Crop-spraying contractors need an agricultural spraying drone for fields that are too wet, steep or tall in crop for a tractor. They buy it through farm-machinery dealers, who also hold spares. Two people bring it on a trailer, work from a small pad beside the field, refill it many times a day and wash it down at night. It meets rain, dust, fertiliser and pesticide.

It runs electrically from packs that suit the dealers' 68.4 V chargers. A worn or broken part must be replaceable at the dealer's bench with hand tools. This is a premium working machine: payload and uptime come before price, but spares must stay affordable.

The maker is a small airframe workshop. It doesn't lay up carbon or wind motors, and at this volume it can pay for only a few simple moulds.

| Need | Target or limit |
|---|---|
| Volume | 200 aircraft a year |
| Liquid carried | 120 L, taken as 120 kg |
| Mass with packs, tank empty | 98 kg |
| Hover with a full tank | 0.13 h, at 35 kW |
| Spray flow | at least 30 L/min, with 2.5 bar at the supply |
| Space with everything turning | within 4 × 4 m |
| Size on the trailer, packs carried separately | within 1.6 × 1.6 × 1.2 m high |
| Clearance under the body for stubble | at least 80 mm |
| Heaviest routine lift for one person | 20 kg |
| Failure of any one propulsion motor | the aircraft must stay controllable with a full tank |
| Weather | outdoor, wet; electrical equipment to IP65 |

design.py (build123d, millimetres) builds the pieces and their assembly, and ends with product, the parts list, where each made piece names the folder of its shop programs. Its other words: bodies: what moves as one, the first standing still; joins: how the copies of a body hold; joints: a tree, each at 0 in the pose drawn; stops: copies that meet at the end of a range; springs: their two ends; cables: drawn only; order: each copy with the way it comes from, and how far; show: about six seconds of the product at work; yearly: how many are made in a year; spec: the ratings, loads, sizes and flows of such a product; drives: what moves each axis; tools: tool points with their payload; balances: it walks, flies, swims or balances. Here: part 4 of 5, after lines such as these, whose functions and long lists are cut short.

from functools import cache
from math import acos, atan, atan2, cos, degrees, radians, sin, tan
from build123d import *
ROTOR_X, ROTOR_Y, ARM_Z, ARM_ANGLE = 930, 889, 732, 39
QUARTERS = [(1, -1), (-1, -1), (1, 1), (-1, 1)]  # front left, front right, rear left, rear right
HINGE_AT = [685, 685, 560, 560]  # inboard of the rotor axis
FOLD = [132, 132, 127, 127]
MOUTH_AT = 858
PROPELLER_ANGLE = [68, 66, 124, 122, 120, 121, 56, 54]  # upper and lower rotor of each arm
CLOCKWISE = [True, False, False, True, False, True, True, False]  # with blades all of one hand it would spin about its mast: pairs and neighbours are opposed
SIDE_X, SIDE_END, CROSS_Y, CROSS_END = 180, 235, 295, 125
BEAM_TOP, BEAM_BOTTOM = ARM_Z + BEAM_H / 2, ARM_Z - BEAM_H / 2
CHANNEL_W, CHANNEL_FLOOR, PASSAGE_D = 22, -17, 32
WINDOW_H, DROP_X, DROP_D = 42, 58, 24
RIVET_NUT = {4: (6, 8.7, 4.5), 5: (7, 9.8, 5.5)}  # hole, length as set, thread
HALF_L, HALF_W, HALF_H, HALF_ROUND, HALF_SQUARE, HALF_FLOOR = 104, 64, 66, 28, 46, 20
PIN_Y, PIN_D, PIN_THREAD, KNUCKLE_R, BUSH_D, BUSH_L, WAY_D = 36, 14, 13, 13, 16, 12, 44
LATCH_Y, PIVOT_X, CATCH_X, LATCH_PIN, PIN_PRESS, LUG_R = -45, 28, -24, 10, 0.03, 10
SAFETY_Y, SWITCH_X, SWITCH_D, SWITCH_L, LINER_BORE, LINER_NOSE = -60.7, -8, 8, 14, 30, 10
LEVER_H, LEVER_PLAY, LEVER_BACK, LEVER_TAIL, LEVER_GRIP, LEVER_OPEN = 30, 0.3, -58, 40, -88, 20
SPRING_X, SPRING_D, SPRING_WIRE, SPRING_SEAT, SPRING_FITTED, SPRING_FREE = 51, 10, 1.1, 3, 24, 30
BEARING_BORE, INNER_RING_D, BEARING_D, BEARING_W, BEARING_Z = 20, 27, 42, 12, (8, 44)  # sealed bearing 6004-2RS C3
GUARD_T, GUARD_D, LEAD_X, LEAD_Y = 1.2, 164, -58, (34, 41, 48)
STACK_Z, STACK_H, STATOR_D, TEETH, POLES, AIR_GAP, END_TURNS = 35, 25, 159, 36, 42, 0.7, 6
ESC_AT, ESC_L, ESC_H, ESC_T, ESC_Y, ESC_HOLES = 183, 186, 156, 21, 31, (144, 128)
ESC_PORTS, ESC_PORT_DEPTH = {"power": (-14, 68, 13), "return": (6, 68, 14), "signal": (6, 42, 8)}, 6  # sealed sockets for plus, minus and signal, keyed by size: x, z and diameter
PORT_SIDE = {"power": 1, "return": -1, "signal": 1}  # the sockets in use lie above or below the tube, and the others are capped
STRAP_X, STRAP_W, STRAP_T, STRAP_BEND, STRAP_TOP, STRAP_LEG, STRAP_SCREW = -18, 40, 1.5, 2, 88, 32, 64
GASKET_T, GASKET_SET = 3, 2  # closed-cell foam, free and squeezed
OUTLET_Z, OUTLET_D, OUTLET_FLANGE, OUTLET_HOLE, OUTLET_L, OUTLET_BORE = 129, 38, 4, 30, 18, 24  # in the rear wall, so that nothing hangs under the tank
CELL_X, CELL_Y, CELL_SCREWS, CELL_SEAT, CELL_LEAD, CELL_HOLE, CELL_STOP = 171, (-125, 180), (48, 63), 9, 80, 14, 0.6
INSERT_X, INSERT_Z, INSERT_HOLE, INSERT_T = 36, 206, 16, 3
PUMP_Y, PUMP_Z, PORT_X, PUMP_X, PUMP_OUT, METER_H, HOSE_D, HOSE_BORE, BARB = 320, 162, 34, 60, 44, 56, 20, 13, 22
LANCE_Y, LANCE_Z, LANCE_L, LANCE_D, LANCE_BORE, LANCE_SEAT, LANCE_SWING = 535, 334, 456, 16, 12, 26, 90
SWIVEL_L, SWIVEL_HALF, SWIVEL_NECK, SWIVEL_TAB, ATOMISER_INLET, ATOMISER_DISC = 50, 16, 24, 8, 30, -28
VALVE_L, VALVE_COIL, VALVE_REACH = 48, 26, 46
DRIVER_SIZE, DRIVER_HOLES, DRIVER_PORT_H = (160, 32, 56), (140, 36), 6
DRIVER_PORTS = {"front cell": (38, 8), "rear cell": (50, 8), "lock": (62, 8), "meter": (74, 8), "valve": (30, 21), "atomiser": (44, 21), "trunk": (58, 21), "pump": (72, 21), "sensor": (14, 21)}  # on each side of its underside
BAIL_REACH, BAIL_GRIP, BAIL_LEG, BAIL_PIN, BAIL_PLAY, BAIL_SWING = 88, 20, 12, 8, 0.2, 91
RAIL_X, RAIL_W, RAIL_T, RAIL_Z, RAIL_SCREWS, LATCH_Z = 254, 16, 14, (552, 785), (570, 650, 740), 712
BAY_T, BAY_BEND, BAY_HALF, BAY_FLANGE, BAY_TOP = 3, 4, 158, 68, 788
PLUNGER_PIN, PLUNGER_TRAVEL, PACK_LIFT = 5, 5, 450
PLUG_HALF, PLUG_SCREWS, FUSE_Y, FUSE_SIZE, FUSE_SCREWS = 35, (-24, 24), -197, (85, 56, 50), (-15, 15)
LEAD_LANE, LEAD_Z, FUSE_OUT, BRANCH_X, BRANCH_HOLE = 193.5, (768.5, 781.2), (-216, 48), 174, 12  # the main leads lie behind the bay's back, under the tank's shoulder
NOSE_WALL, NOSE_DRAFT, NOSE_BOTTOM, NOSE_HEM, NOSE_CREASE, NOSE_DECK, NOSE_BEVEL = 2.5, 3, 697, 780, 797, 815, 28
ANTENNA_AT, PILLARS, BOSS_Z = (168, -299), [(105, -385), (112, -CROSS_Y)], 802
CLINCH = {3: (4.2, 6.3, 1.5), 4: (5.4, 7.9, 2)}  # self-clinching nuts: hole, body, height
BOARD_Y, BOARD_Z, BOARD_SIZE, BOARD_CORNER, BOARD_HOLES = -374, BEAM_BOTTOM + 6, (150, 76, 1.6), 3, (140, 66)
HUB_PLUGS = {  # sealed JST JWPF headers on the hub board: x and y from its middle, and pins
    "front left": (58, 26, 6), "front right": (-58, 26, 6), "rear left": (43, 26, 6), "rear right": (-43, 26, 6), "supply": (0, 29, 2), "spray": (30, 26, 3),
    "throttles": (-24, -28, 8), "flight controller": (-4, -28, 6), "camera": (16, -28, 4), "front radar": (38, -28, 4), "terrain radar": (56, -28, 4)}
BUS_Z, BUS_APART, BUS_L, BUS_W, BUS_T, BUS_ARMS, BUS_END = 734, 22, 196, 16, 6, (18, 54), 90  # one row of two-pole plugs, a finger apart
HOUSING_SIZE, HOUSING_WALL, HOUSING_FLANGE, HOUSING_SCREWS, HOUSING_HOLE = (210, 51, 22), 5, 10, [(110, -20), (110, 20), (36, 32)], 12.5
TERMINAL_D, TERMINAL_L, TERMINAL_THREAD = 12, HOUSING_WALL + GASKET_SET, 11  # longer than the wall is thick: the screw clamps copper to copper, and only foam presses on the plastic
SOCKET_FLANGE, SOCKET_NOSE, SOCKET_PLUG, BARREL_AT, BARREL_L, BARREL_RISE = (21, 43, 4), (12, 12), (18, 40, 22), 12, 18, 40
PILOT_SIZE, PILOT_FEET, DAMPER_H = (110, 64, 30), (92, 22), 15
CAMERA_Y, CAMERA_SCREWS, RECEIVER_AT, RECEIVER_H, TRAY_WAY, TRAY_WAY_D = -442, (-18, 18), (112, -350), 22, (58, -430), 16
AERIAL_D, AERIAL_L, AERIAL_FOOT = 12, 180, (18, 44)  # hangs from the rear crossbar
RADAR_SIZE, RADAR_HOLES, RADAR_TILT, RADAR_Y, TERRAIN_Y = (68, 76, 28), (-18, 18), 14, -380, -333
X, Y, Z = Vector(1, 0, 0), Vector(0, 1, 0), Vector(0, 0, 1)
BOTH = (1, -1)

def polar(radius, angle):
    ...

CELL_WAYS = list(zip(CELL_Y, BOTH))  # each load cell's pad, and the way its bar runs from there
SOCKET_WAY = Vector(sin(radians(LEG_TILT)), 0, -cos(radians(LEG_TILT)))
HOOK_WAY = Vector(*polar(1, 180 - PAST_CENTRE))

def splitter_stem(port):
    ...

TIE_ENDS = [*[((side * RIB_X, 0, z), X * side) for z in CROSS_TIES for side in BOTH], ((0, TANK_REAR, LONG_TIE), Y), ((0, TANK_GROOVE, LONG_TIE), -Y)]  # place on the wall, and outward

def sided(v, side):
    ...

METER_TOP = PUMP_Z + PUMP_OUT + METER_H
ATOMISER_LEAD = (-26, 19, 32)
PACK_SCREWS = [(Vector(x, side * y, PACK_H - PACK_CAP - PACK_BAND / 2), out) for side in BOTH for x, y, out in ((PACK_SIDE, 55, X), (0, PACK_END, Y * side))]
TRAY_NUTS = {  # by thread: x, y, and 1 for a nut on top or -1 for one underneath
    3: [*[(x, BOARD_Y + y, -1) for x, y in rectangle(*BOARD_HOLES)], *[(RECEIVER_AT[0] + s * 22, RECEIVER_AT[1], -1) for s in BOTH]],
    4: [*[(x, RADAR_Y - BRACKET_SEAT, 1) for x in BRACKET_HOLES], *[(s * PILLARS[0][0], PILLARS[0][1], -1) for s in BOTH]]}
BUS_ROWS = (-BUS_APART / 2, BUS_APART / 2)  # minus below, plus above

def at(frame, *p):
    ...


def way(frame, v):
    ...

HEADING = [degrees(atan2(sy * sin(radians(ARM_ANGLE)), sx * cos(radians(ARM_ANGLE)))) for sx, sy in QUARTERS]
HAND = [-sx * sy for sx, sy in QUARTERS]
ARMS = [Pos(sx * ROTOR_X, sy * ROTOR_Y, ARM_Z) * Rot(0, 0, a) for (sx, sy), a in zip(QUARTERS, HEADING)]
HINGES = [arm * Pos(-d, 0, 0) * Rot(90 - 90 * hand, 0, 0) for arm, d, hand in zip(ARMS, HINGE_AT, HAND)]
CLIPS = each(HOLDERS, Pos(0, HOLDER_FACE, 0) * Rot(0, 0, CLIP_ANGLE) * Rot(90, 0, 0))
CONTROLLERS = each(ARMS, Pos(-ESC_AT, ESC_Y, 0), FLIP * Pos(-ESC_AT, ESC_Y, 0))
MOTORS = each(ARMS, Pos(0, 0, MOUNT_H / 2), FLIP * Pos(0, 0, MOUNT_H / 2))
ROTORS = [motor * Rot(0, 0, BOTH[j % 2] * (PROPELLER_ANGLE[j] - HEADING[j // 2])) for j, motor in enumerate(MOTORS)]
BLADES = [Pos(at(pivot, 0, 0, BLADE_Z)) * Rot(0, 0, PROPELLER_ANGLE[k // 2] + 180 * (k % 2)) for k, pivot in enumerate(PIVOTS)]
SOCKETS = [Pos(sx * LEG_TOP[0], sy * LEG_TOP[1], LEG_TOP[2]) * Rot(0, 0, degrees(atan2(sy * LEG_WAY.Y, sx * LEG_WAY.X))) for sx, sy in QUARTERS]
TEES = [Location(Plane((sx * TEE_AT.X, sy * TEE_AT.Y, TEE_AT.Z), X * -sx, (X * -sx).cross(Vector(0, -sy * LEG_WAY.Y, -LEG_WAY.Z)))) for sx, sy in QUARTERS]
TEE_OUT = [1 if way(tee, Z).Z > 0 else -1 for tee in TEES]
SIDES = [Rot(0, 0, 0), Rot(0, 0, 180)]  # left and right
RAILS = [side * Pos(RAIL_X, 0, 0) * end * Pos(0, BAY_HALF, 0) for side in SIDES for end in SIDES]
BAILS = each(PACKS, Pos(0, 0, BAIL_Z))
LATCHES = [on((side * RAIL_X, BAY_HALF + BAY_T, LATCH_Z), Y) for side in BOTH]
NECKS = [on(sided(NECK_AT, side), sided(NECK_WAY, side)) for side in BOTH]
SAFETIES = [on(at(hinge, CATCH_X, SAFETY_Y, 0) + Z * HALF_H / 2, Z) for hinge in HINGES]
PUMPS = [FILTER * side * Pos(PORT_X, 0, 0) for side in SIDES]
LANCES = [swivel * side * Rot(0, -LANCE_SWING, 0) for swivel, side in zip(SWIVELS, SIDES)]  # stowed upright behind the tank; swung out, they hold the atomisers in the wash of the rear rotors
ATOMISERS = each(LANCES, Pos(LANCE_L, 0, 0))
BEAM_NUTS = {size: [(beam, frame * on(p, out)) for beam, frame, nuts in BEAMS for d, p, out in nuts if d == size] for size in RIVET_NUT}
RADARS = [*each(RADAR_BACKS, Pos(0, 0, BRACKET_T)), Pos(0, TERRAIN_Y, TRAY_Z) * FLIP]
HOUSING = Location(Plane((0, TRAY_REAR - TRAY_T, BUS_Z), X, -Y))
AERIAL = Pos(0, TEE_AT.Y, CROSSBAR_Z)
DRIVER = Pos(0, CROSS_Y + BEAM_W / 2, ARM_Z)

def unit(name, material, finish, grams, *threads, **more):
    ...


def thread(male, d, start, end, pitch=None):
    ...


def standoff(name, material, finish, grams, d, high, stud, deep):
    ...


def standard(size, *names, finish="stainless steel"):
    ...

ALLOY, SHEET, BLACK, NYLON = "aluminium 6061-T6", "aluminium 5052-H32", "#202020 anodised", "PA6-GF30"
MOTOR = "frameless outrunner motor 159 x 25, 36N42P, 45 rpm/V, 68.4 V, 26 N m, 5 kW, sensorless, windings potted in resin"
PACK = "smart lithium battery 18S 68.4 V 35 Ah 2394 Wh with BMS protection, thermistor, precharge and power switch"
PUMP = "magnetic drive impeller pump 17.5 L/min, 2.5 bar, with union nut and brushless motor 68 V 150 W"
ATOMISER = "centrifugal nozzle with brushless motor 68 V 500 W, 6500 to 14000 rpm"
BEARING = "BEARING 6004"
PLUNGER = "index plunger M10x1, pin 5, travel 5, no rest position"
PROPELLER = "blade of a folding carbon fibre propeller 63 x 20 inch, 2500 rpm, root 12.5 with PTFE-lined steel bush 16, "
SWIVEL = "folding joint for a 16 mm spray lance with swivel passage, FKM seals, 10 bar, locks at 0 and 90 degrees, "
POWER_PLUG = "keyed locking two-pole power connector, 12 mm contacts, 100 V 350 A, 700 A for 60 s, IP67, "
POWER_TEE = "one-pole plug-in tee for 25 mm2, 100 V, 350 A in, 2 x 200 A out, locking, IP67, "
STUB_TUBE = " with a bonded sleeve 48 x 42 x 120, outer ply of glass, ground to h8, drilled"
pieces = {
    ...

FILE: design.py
    "Propeller blade CW": unit(PROPELLER + "clockwise", "carbon fibre", "#2e2e2e plastic", 248),
    "Propeller blade CCW": unit(PROPELLER + "anticlockwise", "carbon fibre", "#2e2e2e plastic", 248),
    "Front stub tube": unit("carbon fibre tube 54 x 48 x 215" + STUB_TUBE, "carbon fibre", "#1c1c1c plastic", 239),
    "Rear stub tube": unit("carbon fibre tube 54 x 48 x 340" + STUB_TUBE, "carbon fibre", "#1c1c1c plastic", 332),
    "Front arm tube": unit("carbon fibre tube 54 x 50 x 707, drilled", "carbon fibre", "#1c1c1c plastic", 351),
    "Rear arm tube": unit("carbon fibre tube 54 x 50 x 582, drilled", "carbon fibre", "#1c1c1c plastic", 288),
    "Motor stator": unit(MOTOR, "electrical steel on an aluminium spider", "dark grey steel", 780),
    "Motor winding": unit(MOTOR, "enamelled copper potted in resin", "copper", 510),
    "Motor rotor ring": unit(MOTOR, "coated steel with NdFeB magnets", "#262626 paint", 640),
    "Bearing outer ring": {"bought": BEARING},
    "Bearing inner ring": {"bought": BEARING},
    "Bearing circlip": unit("bore circlip DIN 472 42 x 1.75, groove 44.5 x 1.85", "stainless spring steel", "stainless steel", 5.4),
    "Hinge bush": unit("flanged composite bush 14 x 16 x 12, flange 22", "steel strip with sintered bronze and PTFE lining", "tin-plated steel", 5.6),
    "Clip pad": unit("push-in rubber buffer 16 x 6 for a 6 mm hole, 90 Shore A", "rubber EPDM", "black rubber", 2),
    "Inner cable liner": unit("bell-mouth cable bush 44 x 30 with nose", "PA6", "black plastic", 19),
    "Outer cable liner": unit("bell-mouth cable bush 44 x 30 x 9", "PA6", "black plastic", 8),
    "Arm lock switch": unit("flush inductive proximity switch 8 x 14, 2 mm on all metals, 12 V, IP67", "stainless steel", "stainless steel", 4),
    "Safety pin body": unit(PLUNGER, "stainless steel", "blackened steel", 10, thread(True, 10, (0, 0, -1), (0, 0, -BAY_T - RAIL_T))),
    "Safety pin": unit(PLUNGER, "stainless steel pin with a PA6 knob", "black plastic", 10),
    "Hook screw, thread lock": {"bought": "ISO4026 M8x12", "material": "alloy steel 45H, zinc flake", "finish": "blackened steel"},
    "Shaft key": unit("parallel key DIN 6885 A 5 x 5 x 20", "stainless steel", "stainless steel", 3.7),
    "Catch pin": unit("hardened dowel pin ISO 8734 C 10 x 65", "hardened stainless steel 420", "stainless steel", 40),
    "Lever pin": {"bought": "ISO2338 10x65"},
    "Hinge washer": unit("large washer ISO7093 M6, 18 x 1.6", "stainless steel", "blackened steel", 2.8),
    "Shaft washer": unit("thick washer DIN 6340 M8, 23 x 4", "stainless steel", "stainless steel", 11),
    "Blade washer": unit("thrust washer 16.2 x 40 x 1, glass-filled PTFE", "PTFE", "black plastic", 2.4),
    "Blade friction ring": {"bought": "ORING 18x3", "material": "rubber EPDM", "finish": "black rubber"},
    "Blade bolt": {"bought": "ISO4762 M8x35", "material": "alloy steel 10.9, zinc flake", "finish": "blackened steel"},
    "Speed controller": unit("potted FOC speed controller (ESC) 18S 81 V, 100 A, 200 A peak, CAN and PWM, sealed sockets at both edges, IP67", "aluminium", "#222222 paint", 620,
                             *[thread(False, 4, (STRAP_X, ESC_T, s * STRAP_SCREW), (STRAP_X, ESC_T - 10, s * STRAP_SCREW)) for s in BOTH]),
    "Power splitter": unit(POWER_TEE + "keyed for plus", "silver-plated copper in PA6", "black plastic", 36),
    "Return splitter": unit(POWER_TEE + "keyed for minus", "silver-plated copper in PA6", "black plastic", 40),
    "Signal splitter": unit("plug-in tee for CAN with one PWM line to each side, locking, IP67", "copper in PA6", "black plastic", 10),
    **{f"{port.title()} sealing cap": unit(f"locking sealing cap {ESC_PORTS[port][2]} mm, IP67", "PA6", "black plastic", grams) for port, grams in zip(ESC_PORTS, (1.7, 1.9, 0.7))},
    "Battery case": unit(PACK, "lithium pouch cells in a plastic case", "#1e1e1e plastic", 14292, *[thread(False, 4, p, p - out * 10) for p, out in PACK_SCREWS]),
    "Battery top": unit(PACK, "PC-ABS", "#8c8c8c plastic", 750),
    "Battery panel": unit(PACK, "PC-ABS", "#505050 plastic", 100),
    "Battery handle": unit(PACK, "PA6-GF30 on a stainless axle", "#505050 plastic", 100),
    "Battery foot": unit(PACK, "PC-ABS", "#8c8c8c plastic", 400),
    "Battery heat plate": unit(PACK, "aluminium", "#b9b5aa paint", 350),
    "Battery contact": unit(PACK, "silver-plated beryllium copper", "tin", 4, flexible=True),
    "Battery latch body": unit(PLUNGER, "stainless steel", "stainless steel", 10, thread(True, 10, (0, 0, -1), (0, 0, -BAY_T - RAIL_T))),
    "Battery latch plunger": unit(PLUNGER, "stainless steel pin with a PA6 knob", "black plastic", 10),
    "Battery connector": unit("floating blade battery connector 100 V 700 A, finger-proof shroud IP2X, with CAN and last-make interlock contacts, IP67 mated", "silver-plated copper in PA6", "black plastic", 230),
    "Fuse box": unit("main fuse 700 A 100 V with interlocked anti-spark cut-off switch and branch fuses of 25 A and 5 A, CAN, IP67", NYLON, "black plastic", 300),
    "Power socket": unit(POWER_PLUG + "bus bar socket", "silver-plated copper in PA6", "black plastic", 36, *[thread(False, 6, (0, y, -TERMINAL_L), (0, y, TERMINAL_THREAD - TERMINAL_L)) for y in BUS_ROWS]),
    "Arm plug": unit(POWER_PLUG + "straight plug for 2 x 25 mm2", "silver-plated copper in PA6", "#d06010 plastic", 32),
    "Battery terminal": unit("insulated angled bus bar terminal M6 for 50 mm2, 100 V 350 A, 700 A for 60 s, IP67", "silver-plated copper in PA6", "#d06010 plastic", 32,
                             thread(False, 6, (0, 0, -TERMINAL_L), (0, 0, TERMINAL_THREAD - TERMINAL_L))),
    "Load cell": unit("low bending beam load cell 150 kg with cup and overload stop, IP67", "aluminium", "#222222 paint", 70),
    "Keeper collar": unit("clamp collar 16 x 30 x 11 with its screw", "aluminium", "black anodised", 16),
    "Tank insert": unit("spin-weld blind boss with M6 insert", "HDPE", "white plastic", 7, thread(False, 6, (0, 0, INSERT_T), (0, 0, INSERT_T - 13))),
    "Drain cock": unit("ball valve M20 x 1.5 with hose tail, bore 10, FKM seals", "PP", "black plastic", 30, thread(True, 20, (0, 0, 0), (0, -9, 0), 1.5)),
    **{f"{side} lance swivel": unit(SWIVEL + side.lower(), "aluminium with a stainless pivot", "black anodised", 150) for side in ("Left", "Right")},
    **{f"{side} lance knuckle": unit(SWIVEL + side.lower(), "PA12-GF30", "black plastic", 48) for side in ("Left", "Right")},
    "Lance": unit("carbon fibre tube 16 x 12 x 354 with PE lining", "carbon fibre", "#1c1c1c plastic", 47),
    "Cap vent": unit("snap-in vent 12 mm with umbrella valve, opens at 10 mbar, 25 L/min", "PP", "black plastic", 2),
    "Outlet ring": {"bought": "ORING 20x2.5", "material": "rubber FKM", "finish": "black rubber"},
    "Suction filter": unit("suction strainer 50 mesh with bracket, 24 mm plug-in inlet that shuts when the lid is off, two M26 ports with FKM O-rings", "PP", "black plastic", 150,
                           thread(False, 12, (0, PORT_X, 0), (0, PORT_X - 11, 0), 1), thread(False, 20, (0, PORT_X, OUTLET_Z - PUMP_Z), (0, PORT_X - 11, OUTLET_Z - PUMP_Z), 1.5),
                           *[thread(False, 26, (s * PORT_X, 0, 0), (s * (PORT_X - 11), 0, 0), 1.5) for s in BOTH]),
    "Level sensor": unit("optical liquid level sensor M12 with FKM O-ring, 5 V", "PPSU", "black plastic", 12, thread(True, 12, (0, 0, 0), (0, 0, -12), 1)),
    "Pump": unit(PUMP, "PP-GF30", "black plastic", 380, thread(True, 26, (0, 0, 0), (-10, 0, 0), 1.5), thread(False, 20, (PUMP_X - PORT_X, 0, PUMP_OUT), (PUMP_X - PORT_X, 0, PUMP_OUT - 10), 1.5)),
    "Pump impeller": unit(PUMP, "PP-GF30", "grey plastic", 70),
    "Flow meter": unit("electromagnetic flow meter 1 to 20 L/min with swivel nipple and FKM O-ring, 12 V", "PP-GF30", "black plastic", 75, thread(True, 20, (0, 0, 0), (0, 0, -9), 1.5)),
    "Hose": unit("braided spray hose 13 x 20, 10 bar", "rubber EPDM", "black rubber", 48, tube=HOSE_D, flexible=True),
    "Hose clip": unit("ear hose clamp 20 mm", "stainless steel", "stainless steel", 3),
    "Shut-off valve": unit("solenoid valve 2/2, closed at rest, bore 10, 12 V 6 W, with union nipple and FKM seals", "PA12-GF30", "black plastic", 95, thread(True, 20, (0, 0, 0), (9, 0, 0), 1.5)),
    "Atomiser": unit(ATOMISER, "aluminium and PP-GF30", "black plastic", 335, thread(False, 20, (-ATOMISER_INLET, 0, 0), (10 - ATOMISER_INLET, 0, 0), 1.5)),
    "Atomiser disc": unit(ATOMISER, "POM on a stainless shaft", "#dddddd plastic", 45),
    "Spray driver": unit("four-channel brushless spray driver 81 V 4 x 10 A with two valve outputs and sensor inputs, CAN, IP67", "aluminium", "#222222 paint", 260),
    "Radar": unit("millimetre-wave radar 12 V 2 W, CAN, IP67", "PC", "#262626 plastic", 110, *[thread(False, 4, (x, 0, 0), (x, 0, 9)) for x in RADAR_HOLES]),
    "Camera": unit("FPV camera with two lamps 12 V 4 W, Ethernet video, IP67", "PC", "#262626 plastic", 90, *[thread(False, 4, (x, 0, 0), (x, 0, 9)) for x in CAMERA_SCREWS]),
    "Antenna": unit("RTK helix antenna with a 2.4 GHz link aerial, M12 stud", "ASA", "#b4b6b8 paint", 50, thread(True, 12, (0, 0, 0), (0, 0, -10), 1)),
    "Antenna nut": unit("panel nut M12 x 1", "stainless steel", "stainless steel", 3, thread(False, 12, (0, 0, 0), (0, 0, 4), 1)),
    "Link aerial": unit("dipole aerial 2.4 GHz 5 dBi with clamp collar for a 25 mm tube, IP67", "ASA", "black plastic", 38),
    "Flight controller": unit("flight controller with IMU and RTK, 30 to 80 V, 20 W, CAN and PWM, IP65", "aluminium", "#707070 anodised", 230),
    "Receiver": unit("remote control, data and video link with motor cut, two aerial sockets (diversity) and Ethernet, 12 V 5 W, IP67", "PC", "black plastic", 55),
    "Damper": standoff("rubber buffer mount 15 x 15 M4, stud 10 mm and tapped hole", "steel plates on chloroprene", "black rubber", 7, 4, DAMPER_H, 10, 6),
    "Board standoff": standoff("hexagon standoff M3 x 6, male-female", "stainless steel", "stainless steel", 1, 3, 6, 6, 4.5),
    "Long pillar": standoff("hexagon standoff M4 x 100, male-female", "aluminium", "aluminium", 11, 4, BOSS_Z - BEAM_BOTTOM, 6, 10),
    "Short pillar": standoff("hexagon standoff M4 x 40, male-female", "aluminium", "aluminium", 4, 4, BOSS_Z - BEAM_TOP, 10, 10),
    "Lug screw": unit("socket head screw M6 x 16 with captive conical spring washer", "stainless steel", "stainless steel", 6.7, thread(True, 6, (0, 0, 0), (0, 0, -14.5))),
    "Bay screw, thread lock": unit("button head screw M5 x 14 with captive washer 15 x 1.2", "stainless steel", "stainless steel", 4.6, thread(True, 5, (0, 0, 0), (0, 0, -12.8))),
    **{f"Rivet nut M{d}": unit(f"blind rivet nut M{d}, small countersunk head, sheet 0.5-3", "stainless steel", "stainless steel", grams, thread(False, d, (0, 0, RIVET_NUT[d][2] - RIVET_NUT[d][1]), (0, 0, -RIVET_NUT[d][1])))
       for d, grams in ((4, 1.1), (5, 1.6))},
    **{f"Clinch nut M{d}": {"bought": f"CLINCH M{d}"} for d in CLINCH},
    "Tube grommet": unit("edge grommet 52 x 22, 2 mm wall", "rubber EPDM", "black rubber", 1),
    "Edge grommet": unit("edge grommet 46 x 42, 3 mm panel", "rubber EPDM", "black rubber", 2),
    "Middle grommet": unit("edge grommet 54 x 42, 3 mm panel", "rubber EPDM", "black rubber", 2.2),
    "Outer grommet": unit("edge grommet 30 x 42, 3 mm panel", "rubber EPDM", "black rubber", 1.7),
    "Drop grommet": unit("rubber grommet, hole 24, panel 3, bore 20", "rubber EPDM", "black rubber", 1.5),
    "Beam grommet": unit("rubber grommet, hole 14, panel 3, bore 10", "rubber EPDM", "black rubber", 0.8),
    "Tray grommet": unit("rubber grommet, hole 16, panel 2.5, bore 12", "rubber EPDM", "black rubber", 0.9),
    **standard("ISO7380 M3x5", "Board screw"),
    **standard("ISO7380 M3x8", "Receiver screw"),
    **standard("ISO7380 M4x8", "Damper screw, thread lock", "Front bracket screw, thread lock", "Battery screw"),
    **standard("ISO7380 M4x10", "Lid screw", "Strap screw", "Radar screw", "Camera screw"),
    **standard("ISO7380 M4x12", "Rear bracket screw, thread lock", "Housing screw", finish="blackened steel"),
    **standard("ISO7380 M4x14", "Driver screw, thread lock"),
    **standard("ISO7380 M4x14", "Rail screw", finish="blackened steel"),
    **standard("ISO7380 M4x20", "Cover screw"),
    **standard("ISO7380 M5x12", "Tray screw, thread lock"),
    **standard("ISO7380 M5x16", "Bay corner bolt", finish="blackened steel"),
    **standard("ISO7380 M6x8", "Arm side screw"),
    **standard("ISO7380 M6x10", "Stub lock screw", "Mount lock screw"),
    **standard("ISO7380 M6x12", "Hinge screw, thread lock", finish="blackened steel"),
    **standard("ISO7380 M6x16", "Plate screw, thread lock", finish="blackened steel"),
    **standard("ISO7380 M8x20", "Shaft screw, thread lock"),
    **standard("ISO4762 M4x16", "Tee screw", "Atomiser screw", finish="blackened steel"),
    **standard("ISO4762 M4x20", "Controller screw", finish="blackened steel"),
    **standard("ISO4762 M4x25", "Hanger screw"),
    **standard("ISO4762 M5x20", "Load cell screw"),
    **standard("ISO4762 M5x22", "Clip screw"),
    **standard("ISO4762 M5x25", "Connector screw"),
    **standard("ISO4762 M5x30", "Yoke screw"),
    **standard("ISO4762 M5x45", "Leg bolt", finish="blackened steel"),
    **standard("ISO4762 M5x55", "Holder bolt", finish="blackened steel"),
    **standard("ISO4762 M6x12", "Beam screw, thread lock", "Arm lock screw", finish="blackened steel"),
    **standard("ISO4762 M6x14", "Leg socket screw", finish="blackened steel"),
    **standard("ISO4762 M6x16", "Motor base screw, thread lock", "Filter screw"),
    **standard("ISO4762 M6x16", "Hub screw, thread lock", finish="blackened steel"),
    **standard("ISO4762 M6x20", "Root lock screw", finish="blackened steel"),
    **standard("ISO4762 M6x22", "Root clamp screw", "Mount clamp screw"),
    **standard("ISO10511 M4", "Tee nut", finish="blackened steel"),
    **standard("ISO7040 M5", "Leg nut", "Holder nut", "Bay corner nut", finish="blackened steel"),
}


def of(name, index=0, count=1):
    """The names of the copies of a piece in the arm, rotor or side of that index."""
    return [f"{name}-{index * count + k + 1}" for k in range(count)]


def one(name, index=0):
    return of(name, index)[0]


def some(index, *names):
    """Copies by name, or by (name, count)."""
    return [copy for name in names for copy in (of(name, index) if isinstance(name, str) else of(name[0], index, name[1]))]


ARM_NAMES = ["front left", "front right", "rear left", "rear right"]
ROTOR_NAMES = [f"{arm} {level} rotor" for arm in ARM_NAMES for level in ("upper", "lower")]
BLADE_NAMES = [f"{rotor[:-6]} blade {k}" for rotor in ROTOR_NAMES for k in (1, 2)]
SIDE_NAMES = ["left", "right"]
CORNER = ["Frame corner B-1", "Frame corner A-1", "Frame corner A-2", "Frame corner B-2"]
STUB = [*of("Front stub tube", 0, 2), *of("Rear stub tube", 0, 2)]
TUBE = [*of("Front arm tube", 0, 2), *of("Rear arm tube", 0, 2)]
SKID, LANCE_SWIVEL, KNUCKLE = [[f"{side} {name}-1" for side in ("Left", "Right")] for name in ("skid", "lance swivel", "lance knuckle")]
BLADE = [one("Propeller blade " + ("CW" if CLOCKWISE[k // 2] else "CCW"), 2 * CLOCKWISE[: k // 2].count(CLOCKWISE[k // 2]) + k % 2) for k in range(16)]
SPLITTER_PARTS, CAP_PARTS = [[f"{port.title()} {name}" for port in ESC_PORTS] for name in ("splitter", "sealing cap")]
PACK_PARTS = ["Battery case", "Battery top", "Battery panel", "Battery foot", "Battery heat plate"]
BLADE_RANGE, BLADE_FOLDED = (-118, 108), 91  # anticlockwise blade
STOW_ANGLE = [166, 170] * 2 + [14, 14] * 2  # of each rotor, from the arm's outward direction to its folded blades, towards the side to which it folds
RIVET_NUTS = [(one(f"Rivet nut M{d}", k), beam, place) for d, nuts in BEAM_NUTS.items() for k, (beam, place) in enumerate(nuts)]
TRAY_CLINCHES = [(one(f"Clinch nut M{d}", k), side) for d, nuts in TRAY_NUTS.items() for k, (_, _, side) in enumerate(nuts)]
PACK_FREE = [{f"{side} battery latch": PLUNGER_TRAVEL, f"{side} battery handle": BAIL_SWING} for side in SIDE_NAMES]
PACK_OUT = [{**free, f"{side} battery": PACK_LIFT} for side, free in zip(SIDE_NAMES, PACK_FREE)]
TANK_PEGS = [one(name, s) for s in (0, 1) for name in ("Front tank peg", "Rear tank peg")]
TIES = [*of("Tank tie", 0, 2), "Long tank tie-1"]

bodies, joints, stops, joins, springs, drives = {"frame": []}, [], [], [], [], []
for i, arm in enumerate(ARM_NAMES):
    hinge, up = HINGES[i], way(HINGES[i], Z)
    bodies[f"{arm} arm"] = [TUBE[i], *some(i, "Outer hinge half", "Outer cable liner", "Hinge pin", "Hinge washer", "Hinge screw, thread lock", "Lever pin", "Latch spring", ("Arm lock screw", 2), "Arm side screw", ("Tube grommet", 2),
        ("Controller yoke", 2), ("Yoke screw", 2), ("Speed controller", 2), ("Controller screw", 8), *SPLITTER_PARTS, *[(name, 2) for name in CAP_PARTS], ("Controller strap", 2), ("Strap screw", 4), "Motor mount", ("Mount clamp screw", 2), "Mount lock screw",
        ("Motor base", 2), ("Motor base screw, thread lock", 8), ("Winding guard", 2), ("Motor stator", 2), ("Motor winding", 2), ("Bearing outer ring", 4), ("Bearing spacer", 2), ("Bearing circlip", 2))]
    bodies |= {f"{arm} latch": some(i, "Latch lever", "Hook screw, thread lock"), f"{arm} safety pin": of("Safety pin", i)}
    first = PACK_OUT[i] if i < 2 else {**joints[3 * (i - 2)]["after"], f"{ARM_NAMES[i - 2]} fold": FOLD[i - 2]}  # the pack comes out, then the front arm folds, then the rear
    stowed = {**first, f"{arm} safety pin": PLUNGER_TRAVEL, f"{arm} latch": LEVER_OPEN}
    for j in (2 * i, 2 * i + 1):
        aim = HEADING[i] + HAND[i] * STOW_ANGLE[j] - PROPELLER_ANGLE[j]
        turn = aim % 180 - 90
        swing = BLADE_FOLDED * round(sin(radians(aim - turn)))
        stowed |= {BLADE_NAMES[2 * j]: swing, BLADE_NAMES[2 * j + 1]: -swing, ROTOR_NAMES[j]: -turn if CLOCKWISE[j] else turn}
    joints += [
        {"name": f"{arm} fold", "type": "hinge", "on": "frame", "moves": f"{arm} arm", "at": at(hinge, 0, PIN_Y, 0), "axis": up, "range": [0, FOLD[i]], "after": stowed, "holds_by": some(i, "Hook screw, thread lock", "Catch pin")},
        {"name": f"{arm} latch", "type": "hinge", "on": f"{arm} arm", "moves": f"{arm} latch", "at": at(hinge, PIVOT_X, LATCH_Y, 0), "axis": up, "range": [0, LEVER_OPEN], "after": {f"{arm} safety pin": PLUNGER_TRAVEL}},
        {"name": f"{arm} safety pin", "type": "slide", "on": "frame", "moves": f"{arm} safety pin", "at": SAFETIES[i].position, "axis": Z, "range": [0, PLUNGER_TRAVEL], "holds_by": some(i, "Safety pin", "Safety pin body")}]
    stops += [{"joint": f"{arm} fold", "at": 0, "between": some(i, "Outer hinge half", "Inner hinge half")}, {"joint": f"{arm} fold", "at": FOLD[i], "between": [TUBE[i], one("Arm clip", i)]},
              *[{"joint": f"{arm} latch", "at": end, "between": some(i, "Latch lever", "Outer hinge half")} for end in (0, LEVER_OPEN)]]
    springs.append({"copy": one("Latch spring", i), "from": [f"{arm} arm", at(hinge, SPRING_X, SPRING_SEAT - HALF_W / 2, 0)], "to": [f"{arm} latch", at(hinge, SPRING_X, SPRING_SEAT - HALF_W / 2 - SPRING_FITTED, 0)]})
    joins += [[STUB[i], CORNER[i], "clamp"], [STUB[i], one("Inner hinge half", i), "glue"], [TUBE[i], one("Outer hinge half", i), "glue"], [STUB[i], one("Clip holder", i), "clamp"],
              [TUBE[i], one("Motor mount", i), "clamp"], *[[TUBE[i], yoke, "clamp"] for yoke in of("Controller yoke", i, 2)],
              *[[pin, one("Inner hinge half", i), "press"] for pin in some(i, "Catch pin", ("Hinge bush", 2), "Inner cable liner")], *[[pin, one("Outer hinge half", i), "press"] for pin in some(i, "Lever pin", "Outer cable liner")],
              [*some(i, "Arm lock switch", "Inner hinge half"), "glue"], *[[CORNER[i], beam, "glue"] for beam in (["Front beam-1", "Rear beam-1"][i // 2], ["Left beam-1", "Right beam-1"][i % 2])],
              *[[pad, one("Arm clip", i), "snap"] for pad in of("Clip pad", i, 2)], *[[grommet, TUBE[i], "snap"] for grommet in of("Tube grommet", i, 2)],
              *[[tee, controller, "press"] for tee in some(i, *SPLITTER_PARTS) for controller in of("Speed controller", i, 2)],
              *[[*some(j, name, "Speed controller"), "press"] for j in (2 * i, 2 * i + 1) for name in CAP_PARTS]]
for j, rotor in enumerate(ROTOR_NAMES):
    bodies[rotor] = some(j, ("Bearing inner ring", 2), "Inner bearing spacer", "Motor shaft", "Shaft key", "Rotor cap", "Motor rotor ring", "Shaft washer", "Shaft screw, thread lock", "Propeller hub", ("Hub screw, thread lock", 4),
                         ("Blade friction ring", 2), ("Blade washer", 4), "Blade clamp plate", ("Plate screw, thread lock", 2), ("Blade bolt", 2))
    joints.append({"name": rotor, "type": "hinge", "on": f"{ARM_NAMES[j // 2]} arm", "moves": rotor, "at": at(MOTORS[j], 0, 0, BEARING_Z[1]), "axis": -Z if CLOCKWISE[j] else Z})
    drives.append({"joint": rotor, "by": some(j, "Motor stator", "Motor rotor ring"), "rated": 26, "peak": 42, "speed": 2070 * 6})
    joins += [[*some(j, "Motor stator", "Motor base"), "glue"], [*some(j, "Motor rotor ring", "Rotor cap"), "glue"], [*some(j, "Bearing circlip", "Motor base"), "snap"],
              *[[ring_, one("Motor shaft", j), "press"] for ring_ in of("Bearing inner ring", j, 2)], *[[ring_, one("Motor base", j), "glue"] for ring_ in of("Bearing outer ring", j, 2)]]
    for k in (2 * j, 2 * j + 1):
        bodies[BLADE_NAMES[k]] = [BLADE[k]]
        joints.append({"name": BLADE_NAMES[k], "type": "hinge", "on": rotor, "moves": BLADE_NAMES[k], "at": BLADES[k].position, "axis": Z,
                       "range": [-a for a in BLADE_RANGE[::-1]] if CLOCKWISE[j] else BLADE_RANGE, "holds_by": [one("Blade washer", 2 * k), BLADE[k]]})
for s, side in enumerate(SIDE_NAMES):
    bodies |= {f"{side} impeller": of("Pump impeller", s), f"{side} lance": [KNUCKLE[s], *some(s, "Lance", "Shut-off valve", "Atomiser")], f"{side} disc": of("Atomiser disc", s),
               f"{side} battery": some(s, *PACK_PARTS, ("Battery contact", 2), ("Battery screw", 4)), f"{side} bail": of("Battery handle", s), f"{side} plunger": of("Battery latch plunger", s)}
    joints += [{"name": f"{side} pump", "type": "hinge", "on": "frame", "moves": f"{side} impeller", "at": at(PUMPS[s], 55, 0, 0), "axis": way(PUMPS[s], X)},
               {"name": f"{side} lance", "type": "hinge", "on": "frame", "moves": f"{side} lance", "at": LANCES[s].position, "axis": way(LANCES[s], Y), "range": [0, LANCE_SWING], "holds_by": [KNUCKLE[s], LANCE_SWIVEL[s]]},
               {"name": f"{side} atomiser", "type": "hinge", "on": f"{side} lance", "moves": f"{side} disc", "at": ATOMISERS[s].position, "axis": way(ATOMISERS[s], Z) * BOTH[s]},
               {"name": f"{side} battery latch", "type": "slide", "on": "frame", "moves": f"{side} plunger", "at": LATCHES[s].position, "axis": Y, "range": [0, PLUNGER_TRAVEL],
                "holds_by": some(s, "Battery latch plunger", "Battery latch body")},
               {"name": f"{side} battery", "type": "slide", "on": "frame", "moves": f"{side} battery", "at": at(SIDES[s], RAIL_X, 0, LATCH_Z), "axis": Z, "range": [0, PACK_LIFT], "comes_out": True,
                "holds_by": "hand", "after": PACK_FREE[s]},
               {"name": f"{side} battery handle", "type": "hinge", "on": f"{side} battery", "moves": f"{side} bail", "at": BAILS[s].position, "axis": way(BAILS[s], X), "range": [0, BAIL_SWING], "holds_by": "hand"}]
    stops += [{"joint": f"{side} battery", "at": 0, "between": some(s, "Battery foot", "Battery bay")}, *[{"joint": f"{side} lance", "at": end, "between": [KNUCKLE[s], LANCE_SWIVEL[s]]} for end in (0, LANCE_SWING)],
              *[{"joint": f"{side} battery handle", "at": end, "between": some(s, "Battery handle", part)} for end, part in ((0, "Battery top"), (BAIL_SWING, "Battery panel"))]]
    drives += [{"joint": f"{side} pump", "by": some(s, "Pump", "Pump impeller"), "rated": 0.17, "peak": 0.35, "speed": 8000 * 6},
               {"joint": f"{side} atomiser", "by": some(s, "Atomiser", "Atomiser disc"), "rated": 0.45, "peak": 0.9, "speed": 14000 * 6}]
    joins += [[one("Filler neck", s), "Tank-1", "weld"], [*some(s, "Cap vent", "Filler cap"), "snap"], [one("Atomiser hanger", s), "Crossbar-2", "clamp"],  # necks and outlet are spin welded
              [*some(s, "Hose", "Flow meter"), "press"], [one("Hose", s), LANCE_SWIVEL[s], "press"], *[[clip, one("Hose", s), "clamp"] for clip in of("Hose clip", s, 2)],
              [one("Lance", s), KNUCKLE[s], "glue"], [*some(s, "Lance", "Shut-off valve"), "glue"], [one("Tank insert", s), "Tank-1", "weld"], [one("Keeper collar", s), "Tank keeper-1", "clamp"]]
    # A pack is sold as one unit, screwed and sealed by its maker
    joins += [[*some(s, part, "Battery top" if part == "Battery panel" else "Battery case"), "glue"] for part in PACK_PARTS[1:]]
joins += [*[[part, "Tank-1", "weld"] for part in [*TANK_PEGS, *some(0, "Outlet boss", ("Tie flange", 6))]], *[[peg, one("Load cell", k), "rests"] for k, peg in enumerate(TANK_PEGS)],
          *[[flange, TIES[k // 2], "weld"] for k, flange in enumerate(of("Tie flange", 0, 6))], ["Link aerial-1", "Crossbar-2", "clamp"],
          *[[g, "Front beam-1", "snap"] for g in some(0, ("Edge grommet", 2), "Middle grommet", ("Outer grommet", 2))], *[[g, "Rear beam-1", "snap"] for g in of("Drop grommet", 0, 2)],
          *[[*some(k, "Arm plug", "Power socket"), "press"] for k in range(4)],
          *[[g, ["Left beam-1", "Right beam-1"][k // 2], "snap"] for k, g in enumerate(of("Beam grommet", 0, 4))], ["Tray grommet-1", "Nose tray-1", "snap"],
          *[[nut, beam, "crimp"] for nut, beam, _ in RIVET_NUTS], *[[nut, "Nose tray-1", "press"] for nut, _ in TRAY_CLINCHES]]


def put(copies, frame, v, travel):
    return {"put": [copies] if isinstance(copies, str) else copies, "from": way(frame, Vector(v)), "travel": travel}


def group(name, *steps):
    return {"group": name, "steps": [{"put": steps[0]}, *steps[1:]]}


def frame_steps():
    steps = []
    for beam, corners in (("Front beam-1", CORNER[:2]), ("Rear beam-1", CORNER[2:]), ("Left beam-1", []), ("Right beam-1", [])):
        faces = [([nut for nut, host, place in RIVET_NUTS if host == beam and way(place, Z).dot(out) > 0.9], out) for out in (X, -X, Y, Z, -Z)]
        steps.append(group(beam[:-2].lower(), [beam], *[put(nuts, HERE, out, 15) for nuts, out in faces if nuts], *[put(corner, HERE, X * side, 80) for corner, side in zip(corners, BOTH)]))
    return [*steps, {"put": ["@front beam"]}, put("@left beam", HERE, Y, 200), put("@right beam", HERE, Y, 200), put("@rear beam", HERE, Y, 200), put(of("Beam screw, thread lock", 0, 16), HERE, -Z, 40),
            put(of("Edge grommet", 0, 2), HERE, -Y, 20), put(some(0, "Middle grommet", ("Outer grommet", 2)), HERE, Y, 20), put(of("Beam grommet", 0, 4), HERE, Z, 15), put(of("Drop grommet", 0, 2), HERE, -Z, 15)]

def gear_steps():
    """The legs spread, so the sockets go onto the skid first."""
    steps = []
    for s, skid in enumerate(SKID):
        steps += [group(skid[:-2].lower(), [skid], *[step for i in (s, s + 2) for step in (
            put(of("Leg socket", i), SOCKETS[i], -SOCKET_WAY, 110), put(of("Leg bolt", i), SOCKETS[i], Y, 70), put(of("Leg nut", i), SOCKETS[i], -Y, 30))]), put("@" + skid[:-2].lower(), HERE, -Z, 60)]
    steps += [put(of("Leg socket screw", 0, 16), HERE, -Z, 20),
              group("spray bar", ["Crossbar-2"], put("Link aerial-1", HERE, X, 260), put("Atomiser hanger-1", HERE, X, 200), put("Atomiser hanger-2", HERE, -X, 200), put(of("Hanger screw", 0, 2), HERE, Z, 40))]
    for i, (tee, out) in enumerate(zip(TEES, TEE_OUT)):
        under, over = some(i, "Tee clamp A", "Tee clamp B")[::-out]
        steps += [put(under, tee, Z * -out, 40), *([put(["Crossbar-1", "@spray bar"][i // 2], tee, Z * out, 60)] if i % 2 == 0 else []),
                  put(over, tee, Z * out, 40), put(of("Tee screw", i, 4), tee, Z * out, 30), put(of("Tee nut", i, 4), tee, Z * -out, 20)]
    return steps


def motor_steps(j):
    """The bearings are pressed onto the shaft by their inner rings, and slide into the base together."""
    motor, name = MOTORS[j], ROTOR_NAMES[j][:-6]
    bearing = lambda n: [one("Bearing outer ring", 2 * j + n), one("Bearing inner ring", 2 * j + n)]
    return [group(f"{name} spindle", of("Motor shaft", j), put(bearing(0), motor, Z, 85), put(of("Inner bearing spacer", j), motor, Z, 75), put(of("Bearing spacer", j), motor, Z, 75), put(bearing(1), motor, Z, 50)),
            group(f"{name} stator", of("Motor base", j), put(f"@{name} spindle", motor, Z, 70), put(of("Bearing circlip", j), motor, Z, 35), put(of("Shaft key", j), ROTORS[j], X, 8),
                  put(of("Winding guard", j), motor, Z, 70), put(some(j, "Motor stator", "Motor winding"), motor, Z, 70)),
            put(f"@{name} stator", motor, Z, 70), put(of("Motor base screw, thread lock", j, 4), motor, Z, 90),
            group(f"{name} bell", of("Rotor cap", j), put(of("Motor rotor ring", j), motor, -Z, 30)),
            put(f"@{name} bell", motor, Z, 70), put(of("Shaft washer", j), motor, Z, 20), put(of("Shaft screw, thread lock", j), motor, Z, 30)]


def arm_steps(i):
    arm, hinge, name = ARMS[i], HINGES[i], ARM_NAMES[i]
    ends = lambda piece, travel: [put(copy, hinge, Z * side, travel) for copy, side in zip(of(piece, i, 2), BOTH)]
    controller = lambda j: [group(f"{ROTOR_NAMES[j]} controller", of("Speed controller", j), put(some(j, *CAP_PARTS), CONTROLLERS[j], -Y, 15)),
                            put(f"@{ROTOR_NAMES[j]} controller", CONTROLLERS[j], Y, 40), put(of("Controller screw", j, 4), CONTROLLERS[j], Y, 40)]
    return [group(f"{name} stub", of("Inner hinge half", i), *ends("Hinge bush", 25), put(of("Catch pin", i), hinge, Z, 80), put(of("Inner cable liner", i), hinge, -X, 125),
                  put(of("Arm lock switch", i), hinge, -Y, 45), put(STUB[i], hinge, -X, 110), *ends("Stub lock screw", 25),
                  put(of("Clip holder", i), hinge, -X, 280), put(of("Holder bolt", i), hinge, Z, 70), put(of("Holder nut", i), hinge, -Z, 25),
                  put(of("Arm clip", i), CLIPS[i], X, 30), put(of("Clip screw", i, 2), CLIPS[i], X, 150),
                  *[put(pad, CLIPS[i], Y * -side, 20) for pad, side in zip(of("Clip pad", i, 2), BOTH)]),
            put(f"@{name} stub", arm, X, 90), put(some(i, "Root lock screw", ("Root clamp screw", 2)), HERE, Z, 60),
            group(f"{name} arm", of("Outer hinge half", i), put(of("Outer cable liner", i), hinge, X, 105), put(TUBE[i], hinge, X, 110), *ends("Arm lock screw", 30), put(of("Arm side screw", i), hinge, -Y, 25),
                  *[put(yoke, arm, X, 340) for yoke in of("Controller yoke", i, 2)[::-1]], put(of("Yoke screw", i, 2), arm, Y, 50), *[put(grommet, arm, Z * side, 15) for grommet, side in zip(of("Tube grommet", i, 2), BOTH)],
                  put(of("Motor mount", i), arm, X, 100), put(of("Mount lock screw", i), arm, -Y, 25), put(of("Mount clamp screw", i, 2), arm, Z, 65),
                  *controller(2 * i), put(some(i, *SPLITTER_PARTS), arm, -Y, 20), *controller(2 * i + 1),
                  *[put(strap, arm, Z * side, 50) for strap, side in zip(of("Controller strap", i, 2), BOTH)], *[put(of("Strap screw", j, 2), CONTROLLERS[j], Y, 25) for j in (2 * i, 2 * i + 1)],
                  *motor_steps(2 * i), *motor_steps(2 * i + 1)),
            put(f"@{name} arm", arm, X, 100), put(of("Hinge pin", i), hinge, Z, 100), put(of("Hinge washer", i), hinge, -Z, 15), put(of("Hinge screw, thread lock", i), hinge, -Z, 25),
            put(of("Latch spring", i), hinge, -Y, 35), put(of("Latch lever", i), hinge, -Y, 45), put(of("Lever pin", i), hinge, Z, 85),
            put(of("Hook screw, thread lock", i), hinge, HOOK_WAY, 20), put(some(i, "Safety pin body", "Safety pin"), HERE, Z, 35)]


def propeller_steps(j):
    rotor, washers = ROTORS[j], of("Blade washer", j, 4)
    return [put(of("Propeller hub", j), rotor, Z, 30), put(of("Hub screw, thread lock", j, 4), rotor, Z, 50), put(of("Blade friction ring", j, 2), rotor, Z, 30), put(washers[::2], rotor, Z, 30),
            put(BLADE[2 * j : 2 * j + 2], rotor, Z, 60), put(washers[1::2], rotor, Z, 20), put(of("Blade clamp plate", j), rotor, Z, 20), put(some(j, ("Plate screw, thread lock", 2), ("Blade bolt", 2)), rotor, Z, 50)]


def bay_steps(s):
    rails = [step for k in (2 * s, 2 * s + 1) for step in (put(of("Bay corner bolt", k), RAILS[k], Y, 25), put(of("Bay corner nut", k), RAILS[k], -Y, 25),
                                                           put(of("Battery rail", k), RAILS[k], -Y, 30), put(of("Rail screw", k, 3), RAILS[k], Y, 25))]
    return [group(f"{SIDE_NAMES[s]} bay", of("Battery bay", s), *rails), put(f"@{SIDE_NAMES[s]} bay", SIDES[s], X, 130), put(of("Bay screw, thread lock", s, 8), SIDES[s], X, 25)]


def sensor_steps(k):
    return [put(of("Radar bracket", k), HERE, -Z, 30), put(of(["Front", "Rear"][k] + " bracket screw, thread lock", 0, 2), HERE, -Z, 15), put(of("Radar", k), RADARS[k], Z, 60), put(of("Radar screw", k, 2), RADARS[k], -Z, 18)]


def pack_steps(s):
    screws = [put(screw, SIDES[s], out, 12) for screw, (_, out) in zip(of("Battery screw", s, 4), PACK_SCREWS)]
    return [group(f"{SIDE_NAMES[s]} pack", some(s, *PACK_PARTS, "Battery handle", ("Battery contact", 2)), *screws), put(f"@{SIDE_NAMES[s]} pack", HERE, Z, 600)]


def nose_steps():
    down = lambda copies, travel=30: put(copies, HERE, Z, travel)
    bus = lambda copies, side, travel=25: put(copies, HOUSING, Z * side, travel)
    return [group("bus", ["Bus housing-1"], bus(of("Socket gasket", 0, 6), 1), bus(some(0, ("Power socket", 4), ("Battery terminal", 4)), 1),
                  bus(["Minus bus bar-1", "Plus bus bar-1"], -1), bus(of("Lug screw", 0, 12), -1, 35), bus("Bus gasket-1", -1)),
            group("tray", ["Nose tray-1"], *[put([nut for nut, side in TRAY_CLINCHES if side == up], HERE, Z * up, 10) for up in BOTH],
                  down("Tray grommet-1"), down("Camera-1"), put(of("Camera screw", 0, 2), HERE, -Z, 20), put("Radar-3", HERE, -Z, 30), down(of("Radar screw", 2, 2)), *sensor_steps(0),
                  down([*of("Board standoff", 0, 4), "Receiver-1"]), down("Hub board-1"), down([*of("Board screw", 0, 4), *of("Receiver screw", 0, 2)]),
                  bus("@bus", 1), bus(of("Housing screw", 0, 6), -1)),
            put("@tray", HERE, -Z, 120), put(of("Tray screw, thread lock", 0, 4), HERE, -Z, 20),
            {"put": of("Arm plug", 0, 4), "path": [Y * -(SOCKET_NOSE[1] + 2), Z * 70]},  # from above, with the tray in place, as at a change of an arm
            down([*of("Long pillar", 0, 2), *of("Short pillar", 0, 2), *of("Damper", 0, 4)]),
            down("Flight controller-1"), down(of("Damper screw, thread lock", 0, 4), 40),
            group("cover", ["Nose cover-1"], down(of("Antenna", 0, 2)), put(of("Antenna nut", 0, 2), HERE, -Z, 130)), down("@cover", 150), down(of("Cover screw", 0, 4), 40)]


def spray_steps():
    flanges = [put(one("Tie flange", k), HERE, outward, 30) for k, (_, outward) in enumerate(TIE_ENDS)]
    steps = [group("tank", ["Tank-1"], *[put(of("Filler neck", s), NECKS[s], Z, 30) for s in (0, 1)], put(TANK_PEGS, HERE, -Z, 30), put(some(0, "Outlet boss", ("Tank insert", 2)), HERE, Y, 30),
                   *flanges[1::2], put(TIES[:2], HERE, X, 300), put(TIES[2], HERE, Y, 470), *flanges[::2]),
             put("@tank", HERE, Z, 900), put(of("Keeper collar", 0, 2), HERE, -Z, 120), put("Tank keeper-1", HERE, X, 430),
             group("strainer", ["Suction filter-1"], put("Outlet ring-1", HERE, -Y, 15), put("Drain cock-1", HERE, Y, 30), put("Level sensor-1", HERE, Y, 30)),
             put("@strainer", HERE, Y, 40), put(of("Filter screw", 0, 2), HERE, Y, 30)]
    for s, side in enumerate(SIDE_NAMES):
        clips = of("Hose clip", s, 2)
        steps += [group(f"{side} hose", of("Hose", s), put(clips[0], HERE, -Z, 25), put(clips[1], HERE, Y, 25)),
                  group(f"{side} pump", some(s, "Pump", "Pump impeller"), put(of("Flow meter", s), HERE, Z, 30), put(f"@{side} hose", HERE, Z, 30)), put(f"@{side} pump", PUMPS[s], X, 40),
                  group(f"{side} lance", [LANCE_SWIVEL[s], KNUCKLE[s]], put(of("Lance", s), HERE, Z, 40), put(of("Shut-off valve", s), HERE, Z, 40), put(some(s, "Atomiser", "Atomiser disc"), HERE, Z, 20)),
                  put(f"@{side} lance", HERE, Y, 110), put(of("Atomiser screw", s, 2), SIDES[s], X, 30),
                  group(f"{side} cap", of("Filler cap", s), put(of("Cap vent", s), NECKS[s], Z, 20), put(of("Cap gasket", s), NECKS[s], -Z, 40)), put(f"@{side} cap", NECKS[s], Z, 50)]
    return steps


HERE = Pos()
order = [*frame_steps(), *gear_steps(), *bay_steps(0), *bay_steps(1), *sensor_steps(1), put("Spray driver-1", HERE, Y, 40), put(of("Driver screw, thread lock", 0, 4), HERE, Y, 45),
         *[step for i in range(4) for step in arm_steps(i)], put(of("Corner lid", 0, 4), HERE, Z, 30), put(of("Lid screw", 0, 12), HERE, Z, 30),
         put([*of("Load cell", 0, 4), *of("Battery connector", 0, 2), *of("Fuse box", 0, 2)], HERE, Z, 60), put([*of("Load cell screw", 0, 8), *of("Connector screw", 0, 8)], HERE, Z, 70),
         *nose_steps(), *spray_steps(), *[step for j in range(8) for step in propeller_steps(j)],
         *[step for s in (0, 1) for step in pack_steps(s)], *[put(some(s, "Battery latch body", "Battery latch plunger"), HERE, Y, 35) for s in (0, 1)]]


def cable(d, colour, *corners):
    """A cable along straights between corners, bent at three diameters and a little more; a corner is a point of the frame, or (body, point)."""
    owners, points = zip(*[c if isinstance(c[0] if isinstance(c, tuple) else 0, str) else ("frame", c) for c in corners])
    points = [Vector(p) for p in points]
    runs = [(b - a).normalized() for a, b in zip(points, points[1:])]
    through = [[owners[0], points[0], runs[0]]]
    for owner, p, before, after in zip(owners[1:], points[1:], runs, runs[1:]):
        reach = 3.1 * d * tan(radians(before.get_angle(after)) / 2)
        through += [[owner, p - before * reach, before], [owner, p + after * reach, after]] if reach > 3 else [[owner, p, (before + after).normalized()]]
    return {"d": d, "finish": colour + " rubber", "through": [*through, [owners[-1], points[-1], runs[-1]]]}


PLUG_Z, LANE_Z = BOARD_Z + BOARD_SIZE[2] + 6, [BUS_Z + row for row in BUS_ROWS]
BUS_FACE = at(HOUSING, 0, 0, HOUSING_SIZE[2]).Y
PLUG_END, PILOT_FACE, FUSE_FACE = BUS_FACE - GASKET_SET - SOCKET_FLANGE[2] - SOCKET_PLUG[2], -CROSS_Y - PILOT_SIZE[1] / 2, SIDE_X - 15
SLACK_AT, SLACK_STEP, SLACK_R = 78, 18.5, 17.5  # two loose turns in each arm tube give the 66 mm that the fold draws out


def hub(name, z=PLUG_Z):
    return (HUB_PLUGS[name][0], BOARD_Y + HUB_PLUGS[name][1], z)


def port(name, below=0, side=1):
    """A socket of the spray driver, or a point so far under it."""
    x, y = DRIVER_PORTS[name]
    return at(DRIVER, side * x, y, -DRIVER_SIZE[2] / 2 - DRIVER_PORT_H - below)


def drop(name, x, y, z, below, side=1):
    """From inside the rear beam down through its grommet, and up into the spray driver."""
    return [(side * (DROP_X + x), CROSS_Y + y, z), (side * (DROP_X + x), CROSS_Y + y, port(name, below).Z), port(name, below, side), port(name, 0, side)]


def arm_cables(i):
    (sx, sy), arm, body = QUARTERS[i], ARMS[i], ARM_NAMES[i] + " arm"
    out = lambda *p: (body, at(arm, *p))
    enter = lambda name, z: [out(ESC_PORTS[name][0] - ESC_AT, 0, height) for height in (z, PORT_SIDE[name] * (ESC_PORTS[name][1] - splitter_stem(name)))]
    lanes = lambda y, x, z: [(sx * x, -y, z)] if sy > 0 else []
    coil = lambda phase: [out(SLACK_AT - HINGE_AT[i] + SLACK_STEP * k, *polar(SLACK_R, phase + 60 * k)) for k in range(13)]
    tube = lambda z, phase: [at(arm, -MOUTH_AT - (104 if sy > 0 else 79), 0, z), at(arm, -HINGE_AT[i] - 70, 0, z), out(50 - HINGE_AT[i], 0, z), *coil(phase), out(-ESC_AT - 56, 0, z)]
    plug, lane = (BUS_ARMS[1], CROSS_Y - 5) if sy > 0 else (BUS_ARMS[0], CROSS_Y + 6)
    for colour, z, pole in zip(("black", "red"), LANE_Z, ("return", "power")):
        side = PORT_SIDE[pole]
        yield cable(9.5, colour, (sx * plug, PLUG_END, z), (sx * plug, -lane, z), *lanes(lane, SIDE_X + 3, z), *tube(8 * side, 90 * side), *enter(pole, 8 * side))
    lane, x = CROSS_Y + (0 if sy > 0 else 7), HUB_PLUGS[ARM_NAMES[i]][0]
    yield cable(5, "grey", hub(ARM_NAMES[i]), hub(ARM_NAMES[i], ARM_Z), (x, -lane, ARM_Z), *lanes(lane, SIDE_X + 5, ARM_Z), *tube(0, 0), *enter("signal", 0))
    beside = SWITCH_L - HALF_W / 2 + 9.5
    lock = [at(HINGES[i], SWITCH_X, SWITCH_L - HALF_W / 2, 0), at(HINGES[i], SWITCH_X, beside, 0), at(HINGES[i], HINGE_AT[i] - MOUTH_AT - 80, beside, 0)]
    front = [(sx * 150, -CROSS_Y - 8.5, 735.8), (sx * 37, -CROSS_Y - 8.5, 735.8), (sx * 37, PILOT_FACE - 12, 740), (sx * 31, PILOT_FACE - 12, 786), (sx * 31, PILOT_FACE, 786)]
    yield cable(3, "grey", *lock, *(drop("lock", 5.5, 4, ARM_Z, 10, sx) if sy > 0 else front))
    for motor in MOTORS[2 * i : 2 * i + 2]:
        for y in LEAD_Y:
            yield cable(6, "black", *[(body, at(motor, *p)) for p in ((ESC_L / 2 - ESC_AT, y, -4), (LEAD_X, y, -4), (LEAD_X, y, STACK_Z - END_TURNS))])


def side_cables(s):
    side, fuse, barrel = BOTH[s], FUSE_Y + FUSE_SIZE[1] / 2, BUS_FACE - GASKET_SET - BARREL_AT
    sides = lambda d, colour, *corners: cable(d, colour, *[sided(p, side) for p in corners])
    for colour, z, row in zip(("black", "red"), LEAD_Z, LANE_Z):
        rise = [(BUS_END + x, barrel, row + h) for x, h in (polar(reach, BARREL_RISE) for reach in (BARREL_L + 8, BARREL_L))]
        yield sides(12.5, colour, (LEAD_LANE, -PLUG_HALF, z), (LEAD_LANE, fuse, z))
        yield sides(12.5, colour, *[(x, FUSE_OUT[0], row + FUSE_OUT[1]) for x in (FUSE_FACE, FUSE_FACE - 16.5)], *rise)
    yield sides(3, "grey", *[(LEAD_LANE - 5, y, sum(LEAD_Z) / 2) for y in (-PLUG_HALF, fuse)])
    yield sides(3, "grey", (FUSE_FACE, -220, 806), (152, -220, 806), (140, -252, 790), (28, -252, 790), (28, PILOT_SIZE[1] / 2 - CROSS_Y, 790))
    for (y, run), name, (x, lane), z in zip(CELL_WAYS, ("front cell", "rear cell"), ((-6, 4), (0, 7)), (744, 748)):
        down = y + run * CELL_LEAD
        yield sides(3, "grey", (CELL_X, y + run * 70, 772), (CELL_X, down, 772), (CELL_X, down, z), (CELL_X + 2, CROSS_Y + lane, z), *drop(name, x, lane, z, 10))
    yield sides(6, "black", port("pump"), port("pump", 50), (115, PUMP_Y, 520), (115, PUMP_Y, PUMP_Z + 28))
    yield sides(3.5, "grey", port("meter"), port("meter", 20), (98, PUMP_Y - 8, 600), (98, PUMP_Y - 8, METER_TOP - 28), (PUMP_X + 18, PUMP_Y - 8, METER_TOP - 28))
    lance = lambda x, y, z: (SIDE_NAMES[s] + " lance", at(LANCES[s], x, side * y, z))
    x, y, z = ATOMISER_LEAD
    for name, d, off, end in (("atomiser", 5, 0, [(360, y, z), (LANCE_L + x, y, z)]), ("valve", 3.5, 4.5, [(345, 8, z), (LANCE_L - ATOMISER_INLET - VALVE_COIL - 14, 8, z)])):
        back, inboard = LANCE_Y + 65 + off, PUMP_X - 38 - off
        loop = [port(name), port(name, 58), (inboard, back, 420), (inboard, back, LANCE_Z - off), (PUMP_X, back, LANCE_Z - off)]  # it twists on the pivot's axis
        along = [(-off, 27, off), (50, 27, off), *[(run, 12, off) for run in (100, 115, 285, 300)], *end]
        yield cable(d, "black", *[sided(p, side) for p in loop], *[lance(*p) for p in along])
    yield sides(3, "black", (38, -CROSS_Y - 26, 790), (ANTENNA_AT[0] - 30, -CROSS_Y - 20, 786), (*ANTENNA_AT, 786), (*ANTENNA_AT, NOSE_DECK - 10))


def trunk(side):
    """The lane along a side beam to the spray driver."""
    return [(side * BRANCH_X, CROSS_Y - 5, BUS_Z), *drop("trunk", 0, -5, BUS_Z, 24, side)]


def aerial_cables():
    """Coax from the receiver's two sockets: to the left post on the nose, and along the floors of the beams to the aerial under the rear crossbar."""
    (x, y), low, lane, foot = RECEIVER_AT, ARM_Z + CHANNEL_FLOOR + 1.6, CROSS_Y - 8, at(AERIAL, 0, -AERIAL_FOOT[0] / 2, 10 - AERIAL_FOOT[1])
    yield cable(3, "black", (x + 9, y + 16, BEAM_BOTTOM + RECEIVER_H), (x + 9, y + 16, 778), *[(ANTENNA_AT[0] + 3.5, ANTENNA_AT[1], z) for z in (778, NOSE_DECK - 10)])
    yield cable(3, "black", (x - 17, y + 19, low), (62, y + 19, low), (62, -lane, low), (BRANCH_X, -lane, low), (BRANCH_X, lane, low), *[(DROP_X + 5.5, CROSS_Y - 3.5, z) for z in (low, 630)],
                foot + Vector(14, -33, 0), foot - Y * 14, foot)
